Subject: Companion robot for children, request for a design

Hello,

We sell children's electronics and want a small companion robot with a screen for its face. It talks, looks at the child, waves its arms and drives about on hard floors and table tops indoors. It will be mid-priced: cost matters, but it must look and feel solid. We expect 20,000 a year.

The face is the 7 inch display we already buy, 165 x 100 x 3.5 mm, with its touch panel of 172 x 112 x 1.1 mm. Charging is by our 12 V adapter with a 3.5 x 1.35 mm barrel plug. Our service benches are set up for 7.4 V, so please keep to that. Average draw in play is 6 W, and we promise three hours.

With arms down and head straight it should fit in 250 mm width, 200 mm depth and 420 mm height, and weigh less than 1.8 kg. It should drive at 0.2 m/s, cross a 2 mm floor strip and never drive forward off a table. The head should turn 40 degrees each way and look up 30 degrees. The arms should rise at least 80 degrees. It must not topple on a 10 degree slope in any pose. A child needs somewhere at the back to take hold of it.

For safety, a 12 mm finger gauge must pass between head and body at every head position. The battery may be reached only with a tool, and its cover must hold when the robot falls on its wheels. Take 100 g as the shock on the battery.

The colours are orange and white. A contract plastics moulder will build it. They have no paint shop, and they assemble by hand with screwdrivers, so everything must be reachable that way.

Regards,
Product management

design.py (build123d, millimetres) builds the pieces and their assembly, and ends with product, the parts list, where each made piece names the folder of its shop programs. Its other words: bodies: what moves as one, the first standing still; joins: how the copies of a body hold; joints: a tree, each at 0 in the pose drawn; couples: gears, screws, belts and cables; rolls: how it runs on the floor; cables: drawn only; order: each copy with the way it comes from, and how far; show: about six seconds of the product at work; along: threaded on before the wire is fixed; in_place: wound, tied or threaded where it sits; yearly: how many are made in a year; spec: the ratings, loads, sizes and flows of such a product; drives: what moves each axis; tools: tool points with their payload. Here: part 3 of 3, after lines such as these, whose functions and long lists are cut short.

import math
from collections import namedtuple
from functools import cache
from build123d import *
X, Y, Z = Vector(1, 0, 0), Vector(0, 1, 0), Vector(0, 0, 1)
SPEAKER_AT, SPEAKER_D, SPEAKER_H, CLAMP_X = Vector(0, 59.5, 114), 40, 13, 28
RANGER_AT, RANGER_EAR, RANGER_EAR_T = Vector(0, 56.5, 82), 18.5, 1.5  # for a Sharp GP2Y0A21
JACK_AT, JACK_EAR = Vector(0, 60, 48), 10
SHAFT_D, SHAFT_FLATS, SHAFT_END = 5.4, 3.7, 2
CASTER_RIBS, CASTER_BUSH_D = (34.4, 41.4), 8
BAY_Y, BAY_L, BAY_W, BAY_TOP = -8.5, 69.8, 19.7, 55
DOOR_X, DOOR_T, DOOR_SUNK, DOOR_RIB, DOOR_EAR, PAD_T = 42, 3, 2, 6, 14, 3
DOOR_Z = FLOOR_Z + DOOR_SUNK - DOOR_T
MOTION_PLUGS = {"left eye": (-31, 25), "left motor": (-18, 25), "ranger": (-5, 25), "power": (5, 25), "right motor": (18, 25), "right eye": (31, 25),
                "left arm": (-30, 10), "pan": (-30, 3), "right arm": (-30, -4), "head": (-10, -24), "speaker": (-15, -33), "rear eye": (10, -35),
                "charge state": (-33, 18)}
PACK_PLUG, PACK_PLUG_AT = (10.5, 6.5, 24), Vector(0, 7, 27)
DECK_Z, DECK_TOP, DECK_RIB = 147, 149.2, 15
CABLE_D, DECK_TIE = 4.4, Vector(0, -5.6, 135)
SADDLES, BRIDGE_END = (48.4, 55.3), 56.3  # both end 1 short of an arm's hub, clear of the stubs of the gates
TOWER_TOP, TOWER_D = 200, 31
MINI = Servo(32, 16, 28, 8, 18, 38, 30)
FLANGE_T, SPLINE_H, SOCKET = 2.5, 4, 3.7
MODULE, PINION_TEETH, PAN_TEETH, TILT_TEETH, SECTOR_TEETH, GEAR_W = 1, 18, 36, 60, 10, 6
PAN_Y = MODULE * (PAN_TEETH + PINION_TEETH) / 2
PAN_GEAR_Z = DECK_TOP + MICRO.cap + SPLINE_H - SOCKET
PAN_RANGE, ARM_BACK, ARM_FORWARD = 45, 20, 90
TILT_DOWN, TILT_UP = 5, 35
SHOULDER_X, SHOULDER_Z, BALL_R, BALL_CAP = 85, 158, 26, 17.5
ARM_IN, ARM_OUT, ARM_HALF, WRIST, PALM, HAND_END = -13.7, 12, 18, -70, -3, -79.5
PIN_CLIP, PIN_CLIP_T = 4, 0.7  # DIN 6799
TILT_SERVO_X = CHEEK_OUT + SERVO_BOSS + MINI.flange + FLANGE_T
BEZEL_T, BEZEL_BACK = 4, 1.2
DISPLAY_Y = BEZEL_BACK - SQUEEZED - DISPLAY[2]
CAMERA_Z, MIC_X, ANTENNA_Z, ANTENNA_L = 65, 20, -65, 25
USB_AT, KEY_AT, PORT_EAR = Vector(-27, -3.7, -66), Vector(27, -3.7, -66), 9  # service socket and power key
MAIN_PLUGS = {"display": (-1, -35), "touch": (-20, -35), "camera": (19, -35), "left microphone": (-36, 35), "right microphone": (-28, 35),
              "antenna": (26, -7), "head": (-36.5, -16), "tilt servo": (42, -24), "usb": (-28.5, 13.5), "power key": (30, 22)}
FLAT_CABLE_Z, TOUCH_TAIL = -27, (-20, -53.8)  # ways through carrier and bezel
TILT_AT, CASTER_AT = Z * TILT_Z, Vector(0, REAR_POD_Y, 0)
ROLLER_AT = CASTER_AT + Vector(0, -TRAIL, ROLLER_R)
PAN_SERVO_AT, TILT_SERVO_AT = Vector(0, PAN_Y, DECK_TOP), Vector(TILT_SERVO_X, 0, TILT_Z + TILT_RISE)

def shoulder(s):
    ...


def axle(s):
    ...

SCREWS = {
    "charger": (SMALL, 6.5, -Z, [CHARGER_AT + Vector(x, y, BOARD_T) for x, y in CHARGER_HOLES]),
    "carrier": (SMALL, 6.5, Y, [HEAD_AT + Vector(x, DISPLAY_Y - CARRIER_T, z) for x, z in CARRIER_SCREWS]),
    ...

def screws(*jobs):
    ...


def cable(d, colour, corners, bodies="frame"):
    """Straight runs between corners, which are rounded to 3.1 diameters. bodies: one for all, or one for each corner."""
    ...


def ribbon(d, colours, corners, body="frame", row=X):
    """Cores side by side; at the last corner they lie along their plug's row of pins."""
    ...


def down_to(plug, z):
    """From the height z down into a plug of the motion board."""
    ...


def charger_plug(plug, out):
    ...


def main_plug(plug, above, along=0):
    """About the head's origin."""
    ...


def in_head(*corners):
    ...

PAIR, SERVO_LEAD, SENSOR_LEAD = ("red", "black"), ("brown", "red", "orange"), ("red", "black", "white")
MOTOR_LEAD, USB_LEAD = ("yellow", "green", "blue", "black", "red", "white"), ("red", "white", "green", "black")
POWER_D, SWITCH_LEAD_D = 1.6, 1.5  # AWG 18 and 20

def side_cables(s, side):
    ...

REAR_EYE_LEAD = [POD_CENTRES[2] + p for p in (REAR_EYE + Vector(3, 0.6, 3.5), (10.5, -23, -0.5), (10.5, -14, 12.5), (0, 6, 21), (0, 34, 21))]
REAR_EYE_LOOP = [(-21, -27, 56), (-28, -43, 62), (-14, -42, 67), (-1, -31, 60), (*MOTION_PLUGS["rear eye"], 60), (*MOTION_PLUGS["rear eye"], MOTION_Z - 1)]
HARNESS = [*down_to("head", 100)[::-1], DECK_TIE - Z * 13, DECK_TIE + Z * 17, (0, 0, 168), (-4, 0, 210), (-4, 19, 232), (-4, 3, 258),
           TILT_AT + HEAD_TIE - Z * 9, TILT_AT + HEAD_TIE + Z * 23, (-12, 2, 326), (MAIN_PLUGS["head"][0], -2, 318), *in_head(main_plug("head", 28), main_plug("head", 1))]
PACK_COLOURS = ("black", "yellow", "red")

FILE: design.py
CABLES = [
    *side_cables(1, "right"), *side_cables(-1, "left"),
    *ribbon(POWER_D, PACK_COLOURS, [PACK_PLUG_AT + (0, -7.3, -5), PACK_PLUG_AT - Z * 5, PACK_PLUG_AT + Z]),
    # This lead's loop lets the plug be drawn out through the door
    *ribbon(POWER_D, PACK_COLOURS, [PACK_PLUG_AT + Z * 23, PACK_PLUG_AT + Z * 32, PACK_PLUG_AT + (42, 0, 32), charger_plug("pack", X * 30), charger_plug("pack", X * -5)], row=Y),
    *ribbon(1.3, PAIR, [JACK_AT - Y * 4.5, JACK_AT - Y * 11.5, JACK_AT + Vector(0, -11.5, 14), charger_plug("socket", Y * 22), charger_plug("socket", Y * -4)]),
    *ribbon(POWER_D, PAIR, [charger_plug("out", Y * -5), charger_plug("out", Y * 33), (MOTION_PLUGS["power"][0], 38.5, 100), *down_to("power", 100)]),
    *ribbon(0.8, ("yellow", "white"), [charger_plug("charge state", (0, -3, -1)), charger_plug("charge state", (0, 8, -1)), (-37, 34, 71), (-37, 34, 85), *down_to("charge state", 85)]),
    *ribbon(0.8, SENSOR_LEAD, [*REAR_EYE_LEAD, *REAR_EYE_LOOP]),
    *ribbon(0.8, SENSOR_LEAD, [RANGER_AT + (0, 1, -12), RANGER_AT + (0, 1, -18), RANGER_AT + (0, -6, -18), (-5, 42, 88), *down_to("ranger", 88)]),
    *ribbon(1.1, PAIR, [SPEAKER_AT + (0, -4.5, -15), (2, MOTION_PLUGS["speaker"][1], 98), *down_to("speaker", 98)]),
    *ribbon(1, SERVO_LEAD, [PAN_SERVO_AT + (0, -5.6, 6), (0, 5.3, DECK_TOP + 6), (0, 5.3, 130), *down_to("pan", 100)]),
    cable(CABLE_D, "black", HARNESS, ["frame"] * 5 + ["neck"] * 2 + ["head"] * 7),
    *ribbon(1.1, SERVO_LEAD, in_head((TILT_SERVO_X - 0.5, -39, -5), (60, -39, -5), main_plug("tilt servo", 14) + X * 18, main_plug("tilt servo", 14), main_plug("tilt servo", 1)), "head"),
    cable(0.3, "orange", in_head((MAIN_PLUGS["display"][0], DISPLAY_Y + 0.1, FLAT_CABLE_Z), main_plug("display", 1, -9), main_plug("display", 1, 3)), "head"),
    cable(0.3, "orange", in_head((TOUCH_TAIL[0], BEZEL_T - 1, TOUCH_TAIL[1]), (TOUCH_TAIL[0], main_plug("touch", 1).Y, TOUCH_TAIL[1]), main_plug("touch", 1, 3)), "head"),
    cable(0.3, "orange", in_head((0, -3, CAMERA_Z), (0, -7, CAMERA_Z), (0, -7, 45), main_plug("camera", -5.2, 40), main_plug("camera", -5.2, -7),
                                 main_plug("camera", 1, -7), main_plug("camera", 1, 3)), "head"),
    cable(1.1, "grey", in_head((11.5, BEZEL_BACK - 0.3, ANTENNA_Z), (11.5, -8, ANTENNA_Z), (20, -16, -30), main_plug("antenna", 4, -14), main_plug("antenna", 1)), "head"),
    *ribbon(0.8, USB_LEAD, in_head(USB_AT - Y * 4, USB_AT - Y * 11, (-25, -25, -25), main_plug("usb", 13), main_plug("usb", 1)), "head", Z),
    *ribbon(0.6, PAIR, in_head(KEY_AT - Y * 3, KEY_AT - Y * 11, (31, -21, -25), main_plug("power key", 9), main_plug("power key", 1)), "head"),
]


def put(names, way=None, travel=None):
    step = {"put": [names] if isinstance(names, str) else names}
    return {**step, "from": list(way), "travel": travel} if way is not None else step


def drive(*jobs):
    return put(screws(*jobs), -SCREWS[jobs[0]][2], 60)


def front_pod_steps(s, side):
    k, name = 1 if s > 0 else 2, side.lower()
    return [
        {"group": f"{name} wheel", "steps": [put(f"Wheel hub-{k}"), {"put": [f"Tyre-{k}"], "in_place": "poured"}]},  # injected round the hub
        {"group": f"{name} drive", "steps": [put([f"Gearmotor-{k}", f"Gearmotor shaft-{k}"]), put(f"@{name} wheel", X * s, 20), put(f"Output screw-{k + 4}", X * s, 15)]},
        {"group": f"{name} pod front", "steps": [put(f"{side} pod front-1"), put(f"Edge sensor-{k}", -Y, 30), drive(f"{name} eye")]},
        {"group": f"{name} pod", "steps": [put(f"{side} pod rear-1"), put(f"@{name} drive", Y, 50), drive(f"{name} motor"), put(f"@{name} pod front", Y, 40), drive(f"{name} pod"), put(f"Pod cap-{k}", X * s, 15)]},
        {"put": [f"@{name} pod"], "path": [[s * 9, 7, -4], [s * 45, 14, -9], [s * 30, 30, 0]]},
    ]


def arm_steps(s, name):
    k = 1 if s > 0 else 2
    return [
        {"group": name, "steps": [put(f"Arm socket half-{k}"), put(f"Arm pin half-{k}", -Y * s, 10)]},
        put(f"@{name}", X * s, 30), put(f"Shoulder shaft-{k}", X * s, 65), put(f"Output screw-{k}", X * s, 65), put(f"Shoulder cap-{k}", X * s, 15),
    ]


def hinge(name, on, moves, at, axis, span=None):
    return {"name": name, "type": "hinge", "on": on, "moves": moves, "at": list(at), "axis": list(axis), **({"range": span} if span else {})}


ORANGE, WHITE, GREY, BLACK, NATURAL = "#fb6a1c plastic", "#f4f4f2 plastic", "#a9a9a6 plastic", "#1e1e20 plastic", "#e6e2d3 plastic"
MADE = [
    ("ABS", ORANGE, ["Head bowl", "Chest panel", "Back panel", "Shoulder cap", "Pod cap", "Wheel hub"]),
    ("ABS", WHITE, ["Bezel", "Front shell", "Rear shell", "Base plate", "Battery door", "Arm socket half", "Arm pin half",
                    "Right pod rear", "Right pod front", "Left pod rear", "Left pod front", "Rear pod outer", "Rear pod inner"]),
    ("ABS", GREY, ["Grip cup", "Deck", "Speaker clamp"]),
    ("PC-ABS", WHITE, ["Neck front", "Neck rear"]),
    ("PC-ABS", BLACK, ["Display carrier"]),
    ("PA6-GF30", BLACK, ["Tilt bracket", "Bridge"]),
    ("PA6", WHITE, ["Caster fork"]),
    ("PA6", BLACK, ["Pinion"]),
    ("acetal (POM)", NATURAL, ["Pan gear", "Neck core", "Caster bush", "Shoulder shaft"]),
    ("acetal (POM)", BLACK, ["Caster roller"]),
    ("TPE", "#4a2c26 rubber", ["Tyre"]),
    ("foam", "black foam", ["Display gasket", "Speaker gasket", "Battery pad"]),
    ("cold-heading steel C10C", "zinc steel", ["Caster stem", "Tilt pin", "Roller pin"]),
    ("FR4", "green", ["Motion board", "Charger board", "Main board"]),
]
MICRO_SERVO = "metal-geared micro servo 5 V, 0.25 N m, 270 degrees with no end stop, 20-tooth spline, with potentiometer and slip clutch"
MINI_SERVO = "metal-geared mini servo 5 V, 0.45 N m, 180 degrees, 20-tooth spline, with potentiometer and slip clutch"
GEARMOTOR = "DC gear motor 6 V, 100:1, 80 rpm, 0.3 N m, with two-channel optical encoder"
OUTPUT_THREAD = [{"male": False, "d": 2, "pitch": 0.4, "from": [0, 0, SPLINE_H], "to": [0, 0, SPLINE_H - 5]}]
HEAD_COPIES = ["Head bowl-1", "Bezel-1", "Touch glass-1", "Display gasket-1", "Display-1", "Display carrier-1", "Main board-1", "Camera-1", "Microphone-1", "Microphone-2",
               "Antenna-1", "USB socket-1", "Power key-1", "Tilt bracket-1", "Tilt servo-1", "Tilt pin-1", "Tilt pin-2", "Tilt clip-1", "Tilt clip-2", "Cable tie-2",
               *screws("carrier", "main board", "ports", "head", "tilt servo", "bracket foot", "bracket top")]

product = {
    "name": "Companion robot with screen head",
    "yearly": 20000,
    "pieces": {
        **{name: {"folder": name.lower().replace(" ", "_"), "material": material, "finish": finish} for material, finish, names in MADE for name in names},
        "Battery": {"bought": "lithium-ion pack of two 18650 cells, 7.4 V 2600 mAh, 10 A, with 8 A protection board and thermistor", "finish": "blue plastic", "grams": 98},
        "Main switch": {"bought": "snap-in rocker switch 21 x 15, 10 A", "finish": "black plastic", "grams": 4},
        "Charging socket": {"bought": "DC socket 3.5 x 1.35 with flange, 12 V 2 A", "finish": "black plastic", "grams": 2},
        "Speaker": {"bought": "speaker 40 mm, 4 ohm 3 W", "finish": "blackened steel", "grams": 28},
        "Range sensor": {"bought": "infrared distance sensor Sharp GP2Y0A21, 5 V, 10 to 80 cm", "finish": "black plastic", "grams": 4},
        "Edge sensor": {"bought": "infrared reflex sensor module 3.3 V, 5 to 40 mm, looking ahead and down at 45 degrees", "finish": "black plastic", "grams": 1},

        "Rear edge sensor": {"bought": "infrared reflex sensor module 3.3 V, 5 to 40 mm, looking down", "finish": "black plastic", "grams": 1},
        "USB socket": {"bought": "USB micro-B socket with flange and lead, 5 V", "finish": "steel", "grams": 1.5},
        "Power key": {"bought": "momentary push button 6 mm with flange and lead, 12 V 50 mA", "finish": "white plastic", "grams": 1},
        "Micro servo": {"bought": MICRO_SERVO, "finish": "black plastic", "grams": 14},
        "Micro servo output": {"bought": MICRO_SERVO, "finish": "brass", "grams": 1, "threads": OUTPUT_THREAD},
        "Tilt servo": {"bought": MINI_SERVO, "finish": "black plastic", "grams": 29},
        "Tilt servo output": {"bought": MINI_SERVO, "finish": "brass", "grams": 1, "threads": OUTPUT_THREAD},
        "Gearmotor": {"bought": GEARMOTOR, "finish": "zinc steel", "grams": 48},
        "Gearmotor shaft": {"bought": GEARMOTOR, "finish": "steel", "grams": 2, "threads": [{"male": False, "d": 2, "pitch": 0.4, "from": [0, 0, SHAFT_END], "to": [0, 0, SHAFT_END - 6]}]},
        "Display": {"bought": "7 inch TFT display module 1024 x 600, 165 x 100 x 3.5, 2 W", "finish": "#15181d plastic", "grams": 110},
        "Touch glass": {"bought": "7 inch capacitive touch panel, toughened glass 172 x 112 x 1.1", "finish": "#0b0d12 plastic", "material": "glass", "grams": 53},
        "Camera": {"bought": "camera module 2 MP, 8.5 x 8.5, with flat cable", "finish": "black plastic", "grams": 1},
        "Microphone": {"bought": "electret microphone 4 mm in a 6 mm boot", "finish": "black plastic", "grams": 0.3},
        "Antenna": {"bought": "self-adhesive 2.4 GHz antenna 25 x 8 with coaxial lead", "finish": "black plastic", "grams": 0.6},
        "Battery plug": {"bought": "keyed 3-way in-line plug and socket, 3 mm pitch, 8.5 A", "finish": "black plastic", "grams": 2},  # two halves, drawn mated
        "Cable tie": {"bought": "nylon cable tie 2.5 x 100", "finish": "white plastic", "grams": 0.2},
        "Neck bearing outer": {"bought": "BEARING 6803"},
        "Neck bearing inner": {"bought": "BEARING 6803"},
        "Wave washer": {"bought": "wave washer 17.2 x 21 x 0.3, free height 1.8, 40 N at 1.0", "finish": "blackened steel", "grams": 0.3},
        "Neck clip": {"bought": "circlip DIN 471 17 x 1", "finish": "blackened steel", "grams": 0.8},
        "Tilt clip": {"bought": f"DIN6799 {PIN_CLIP}"},
        "Caster clip": {"bought": "DIN6799 3.2"},
        "Thrust washer": {"bought": "ISO7089 M4"},
        "Output screw": {"bought": "ISO7045 M2x6"},  # ordered with a nylon locking patch
        **{f"Screw {size.d}x{length}": {"bought": f"TAPPING {size.d}x{length}", "finish": "blackened steel"} for size, length, _, _ in SCREWS.values()},
    },
    "bodies": {
        "frame": ["Base plate-1"],
        "right wheel": ["Gearmotor shaft-1", "Wheel hub-1", "Tyre-1", "Output screw-5"],
        "left wheel": ["Gearmotor shaft-2", "Wheel hub-2", "Tyre-2", "Output screw-6"],
        "caster": ["Caster fork-1", "Caster stem-1", "Thrust washer-1", "Caster clip-1", "Roller pin-1"],
        "roller": ["Caster roller-1"],
        "neck": ["Neck front-1", "Neck rear-1", "Pan gear-1", "Wave washer-1", "Neck clip-1", "Neck core-1", "Neck bearing inner-1", "Neck bearing inner-2", *screws("neck")],
        "pan pinion": ["Micro servo output-3", "Pinion-1", "Output screw-3"],
        "head": HEAD_COPIES,
        "tilt pinion": ["Tilt servo output-1", "Pinion-2", "Output screw-4"],
        **{f"{side} arm": [f"{piece}-{k}" for piece in ("Arm socket half", "Arm pin half", "Shoulder shaft", "Shoulder cap", "Micro servo output", "Output screw")] for k, side in ((1, "right"), (2, "left"))},
    },
    "joins": [
        # Panels and caps hold some 45 to 90 N on sloped barbs, and are prised off to reach the screws
        ["Chest panel-1", "Front shell-1", "snap"], ["Back panel-1", "Rear shell-1", "snap"], ["Main switch-1", "Base plate-1", "snap"],
        ["Neck clip-1", "Neck core-1", "snap"],  # spread by pliers, it passes over the spigot's end
        *([f"Neck bearing outer-{k}", "Bridge-1", "press"] for k in (1, 2)),
        *([f"Pod cap-{k}", f"{side} pod {half}-1", "snap"] for k, side in ((1, "Right"), (2, "Left")) for half in ("front", "rear")),
        *([f"Pod cap-{k}", f"Rear pod {half}-1", "snap"] for k in (3, 4) for half in ("outer", "inner")),
        *([f"Shoulder cap-{k}", f"Arm {half} half-{k}", "snap"] for k in (1, 2) for half in ("socket", "pin")),
        *([f"Arm pin half-{k}", f"Arm socket half-{k}", "weld"] for k in (1, 2)),  # ultrasonic
        *([f"Tyre-{k}", f"Wheel hub-{k}", "overmould"] for k in (1, 2)),
        *([copy, "Bezel-1", "glue"] for copy in ("Touch glass-1", "Display gasket-1", "Camera-1", "Microphone-1", "Microphone-2", "Antenna-1")),
        ["Battery pad-1", "Battery door-1", "glue"],
        ["Cable tie-1", "Deck-1", "tie"], ["Cable tie-2", "Tilt bracket-1", "tie"],
        ["Caster stem-1", "Caster fork-1", "press"], ["Roller pin-1", "Caster fork-1", "press"],
    ],
    "joints": [
        hinge("right wheel", "frame", "right wheel", axle(1), X),
        hinge("left wheel", "frame", "left wheel", axle(-1), X),
        hinge("caster swivel", "frame", "caster", CASTER_AT + Z * CASTER_RIBS[0], Z),
        hinge("caster roller", "caster", "roller", ROLLER_AT, X),
        hinge("head pan", "frame", "neck", Z * TOWER_TOP, Z, [-PAN_RANGE, PAN_RANGE]),
        hinge("pan pinion", "frame", "pan pinion", (0, PAN_Y, PAN_GEAR_Z), Z),
        hinge("head tilt", "neck", "head", TILT_AT, X, [-TILT_DOWN, TILT_UP]),
        hinge("tilt pinion", "head", "tilt pinion", TILT_SERVO_AT - X * MINI.cap, X),
        hinge("right shoulder", "frame", "right arm", (SADDLES[1], 0, SHOULDER_Z), X, [-ARM_BACK, ARM_FORWARD]),
        hinge("left shoulder", "frame", "left arm", (-SADDLES[1], 0, SHOULDER_Z), X, [-ARM_BACK, ARM_FORWARD]),
    ],
    "couples": [
        {"follows": "pan pinion", "drive": "head pan", "ratio": -PAN_TEETH / PINION_TEETH, "between": ["Pinion-1", "Pan gear-1"]},
        {"follows": "tilt pinion", "drive": "head tilt", "ratio": TILT_TEETH / PINION_TEETH, "between": ["Pinion-2", "Neck core-1"]},
    ],
    "drives": [
        *({"joint": f"{side} wheel", "by": [f"Gearmotor-{k}", f"Gearmotor shaft-{k}"], "rated": 0.08, "peak": 0.3, "speed": 480} for k, side in ((1, "right"), (2, "left"))),
        *({"joint": f"{side} shoulder", "by": [f"Micro servo-{k}", f"Micro servo output-{k}"], "rated": 0.1, "peak": 0.25, "speed": 90} for k, side in ((1, "right"), (2, "left"))),
        {"joint": "head pan", "by": ["Micro servo-3", "Micro servo output-3"], "rated": 0.2, "peak": 0.45, "speed": 60},
        {"joint": "head tilt", "by": ["Tilt servo-1", "Tilt servo output-1"], "rated": 0.5, "peak": 1.3, "speed": 40},
    ],
    "tools": [{"on": f"Arm socket half-{k}", "at": list(shoulder(s) + Z * (HAND_END - ARM_HALF)), "payload_kg": 0} for k, s in ((1, 1), (2, -1))],
    "rolls": {"along": [0, 1, 0], "wheels": [["right wheel", "Tyre-1"], ["left wheel", "Tyre-2"], ["caster roller", "Caster roller-1"]]},
    # Rails
    #   12 V, 1 A: charging socket, by a 2-core lead to the charger board, which charges the pack with 1 A
    #   7.4 V, 7 A: pack (cuts off at 8 A; 3 cores with its thermistor), in-line plug, 7 A fuse, 10 A main switch (two wires), and a 2-core lead to the motion board,
    #     on AWG 18 and plugs of 8.5 A, the switch's short wires on AWG 20 and a plug of another series, 8 A; the switch cuts every drive.
    #     With all motors stalled on a pack at 6.4 V it carries 1.8 (wheels) + 2.1 (body servos) + 2.3 (head) = 6.2 A
    #   7.4 V, 2.6 A: the head's branch, behind a resettable fuse on the motion board that trips at 5 A; three cores and three contacts of 2 A each way
    #   5 V, 5 A and 3.3 V, 0.6 A: a converter and a linear regulator on the motion board, for the body's servos and the sensors
    #   3.8 V, 3 A; 5 V, 2 A; 3.3 V and 1.8 V, 0.6 A; 18 V, 60 mA: converters and regulators on the main board, from 7.4 V through the neck harness
    # Loads and inputs
    #   wheel motors, held to 6 V by pulse width, 0.9 A at stall, and their encoders, 20 mA at 3.3 V: H-bridges of 1.2 A and timer inputs of the motion board, a 6-core lead each
    #   shoulder and pan servos, 0.8 A each, with their potentiometers inside: 5 V and a pulse from the motion board, a 3-core lead each
    #   tilt servo, 1.2 A: 5 V from the main board, its pulse through the harness, a 3-core lead; the main board reads its current, and the head backs off what it meets
    #   three edge sensors and the range sensor: analogue inputs of the motion board, a 3-core lead each
    #   charger plugged in, and charging: two inputs of the motion board, a 2-core lead from the charger board; the wheels stand still while the plug is in
    #   speaker: amplifier on the main board, two cores of the harness, then a 2-core lead from the motion board
    #   display, touch glass and camera: flat cables to the main board; microphones: 2-core leads; antenna: coaxial lead
    #   USB service socket and power key: a 4-core and a 2-core lead to the main board; the reset button on the motion board restarts both boards
    #   neck harness, 12 cores: three of 7.4 V and three returns in AWG 26, the tilt pulse, the serial line, the reset and the speaker; tied to deck and bracket, it twists over 150 mm and bends close to the tilt axis
    "cables": CABLES,
    # Each lead is laid and plugged in before a cover closes over it; the steps name only the pieces
    "order": [
        # The pack's lead goes through its pocket first; the charger board then overhangs the pocket and keeps the plug in it
        put("Base plate-1"), put("Main switch-1", -Z, 25), put("Charger board-1", Z, 30), drive("charger"),
        put("Motion board-1", Z, 20), put("Deck-1", Z, 20), drive("deck"),
        *(put([f"Micro servo-{k}", f"Micro servo output-{k}"], Z, 30) for k in (1, 2, 3)), drive("pan servo"),
        put("Pinion-1", Z, 15), put("Output screw-3", Z, 15),
        {"group": "tower", "steps": [put("Bridge-1"), *(put([f"Neck bearing outer-{k}", f"Neck bearing inner-{k}"], way, 30) for k, way in ((1, -Z), (2, Z)))]},
        put("@tower", Z, 30), drive("bridge"),
        {"group": "neck", "steps": [put("Neck core-1"), put("Neck rear-1", -Y, 40), put("Neck front-1", Y, 40), drive("neck")]},
        {"group": "tilt servo", "steps": [put(["Tilt servo-1", "Tilt servo output-1"]), put("Pinion-2", -X, 15), put("Output screw-4", -X, 15)]},
        {"group": "tilt drive", "steps": [
            put("Tilt bracket-1"), put("@tilt servo", Y, 30), drive("tilt servo"), put("@neck", -Z, 45), put(["Tilt pin-1", "Tilt pin-2"], -X, 50),
            put(["Tilt clip-1", "Tilt clip-2"], Y, 20), {"put": ["Cable tie-2"], "in_place": "tied"}]},
        {"group": "face", "steps": [
            put("Bezel-1"), put("Touch glass-1", Y, 10), put(["Camera-1", "Microphone-1", "Microphone-2", "Antenna-1", "USB socket-1", "Power key-1"], -Y, 20), drive("ports"),
            put("Display gasket-1", -Y, 20), put("Display-1", -Y, 20), put("Display carrier-1", -Y, 20), drive("carrier"), put("Main board-1", -Y, 20), drive("main board")]},
        {"group": "head", "steps": [
            put("Head bowl-1"), {"put": ["@tilt drive"], "path": [[0, 2.5, 8], [0, 0, 11], [0, 9, 5], [0, 1.5, 21.5], [0, 70, 0]]}, drive("bracket foot", "bracket top"), put("@face", Y, 30), drive("head")]},
        put("@head", Z, 35), *({"put": [copy], "path": [[0, 0, -drop], [0, -60, 0]]} for copy, drop in (("Wave washer-1", 12), ("Pan gear-1", 10.5), ("Neck clip-1", 5))),
        {"put": ["Cable tie-1"], "in_place": "tied"},
        {"group": "front", "steps": [
            put("Front shell-1"), put("Speaker gasket-1", -Y, 70), put("Speaker-1", -Y, 70), put("Speaker clamp-1", -Y, 60), drive("clamp"),
            put(["Range sensor-1", "Charging socket-1"], -Y, 75), drive("ranger", "socket")]},
        {"group": "back", "steps": [put("Rear shell-1"), put("Grip cup-1", Y, 70), drive("cup")]},
        # The front pods go on while the back is open, and their four leads are plugged in from there
        put("@front", Y, 60), *front_pod_steps(1, "Right"), *front_pod_steps(-1, "Left"), drive("front tabs"),
        put("@back", -Y, 70), drive("shells", "dome"),
        {"group": "caster", "steps": [
            put("Caster fork-1"), put("Caster stem-1", -Z, 50), put("Caster roller-1", -Z, 30), put("Roller pin-1", X, 30),
            put("Thrust washer-1", Z, 20), put("Caster bush-1", Z, 20), put("Caster clip-1", -Y, 10)]},
        {"group": "rear pod", "steps": [
            put("Rear pod outer-1"), put("Rear edge sensor-1", Y, 35), drive("rear eye"), put("@caster", Y, 30), put("Rear pod inner-1", Y, 30), drive("rear pod"),
            put("Pod cap-3", X, 15), put("Pod cap-4", -X, 15)]},
        # The rear pod's lead is plugged in through the pod's own opening
        put("@rear pod", (0, -0.9, -0.436), 60), drive("rear tab"),
        put("Chest panel-1", Y, 40), put("Back panel-1", -Y, 40),
        *arm_steps(1, "right arm"), *arm_steps(-1, "left arm"),
        {"group": "door", "steps": [put("Battery door-1"), put("Battery pad-1", Z, 10)]},
        put("Battery plug-1", -Z, 50), put("Battery-1", -Z, 50), put("@door", -Z, 15), drive("door"),
    ],
    "show": [
        {"move": {"roll": 120}, "seconds": 1.2},
        {"move": {"head pan": 40, "head tilt": 30, "right shoulder": 85}, "seconds": 1.2},
        {"move": {"head pan": -40, "right shoulder": 10, "left shoulder": 85}, "seconds": 1.4},
        {"move": {"head pan": 0, "head tilt": -TILT_DOWN, "right shoulder": 70, "left shoulder": 70}, "seconds": 1},
        {"move": {"head tilt": 0, "right shoulder": 0, "left shoulder": 0, "roll": 0}, "seconds": 1.2},
    ],
    "spec": {"grams": 1600, "size": [222, 174, 369], "volts": 7.4, "watts": 6, "run_hours": 3,
             "loads": [{"on": "Battery door-1", "newtons": 96, "way": [0, 0, -1], "at": [0, BAY_Y, DOOR_Z + DOOR_T]}]},  # the pack at 100 g, in a drop on the wheels
}
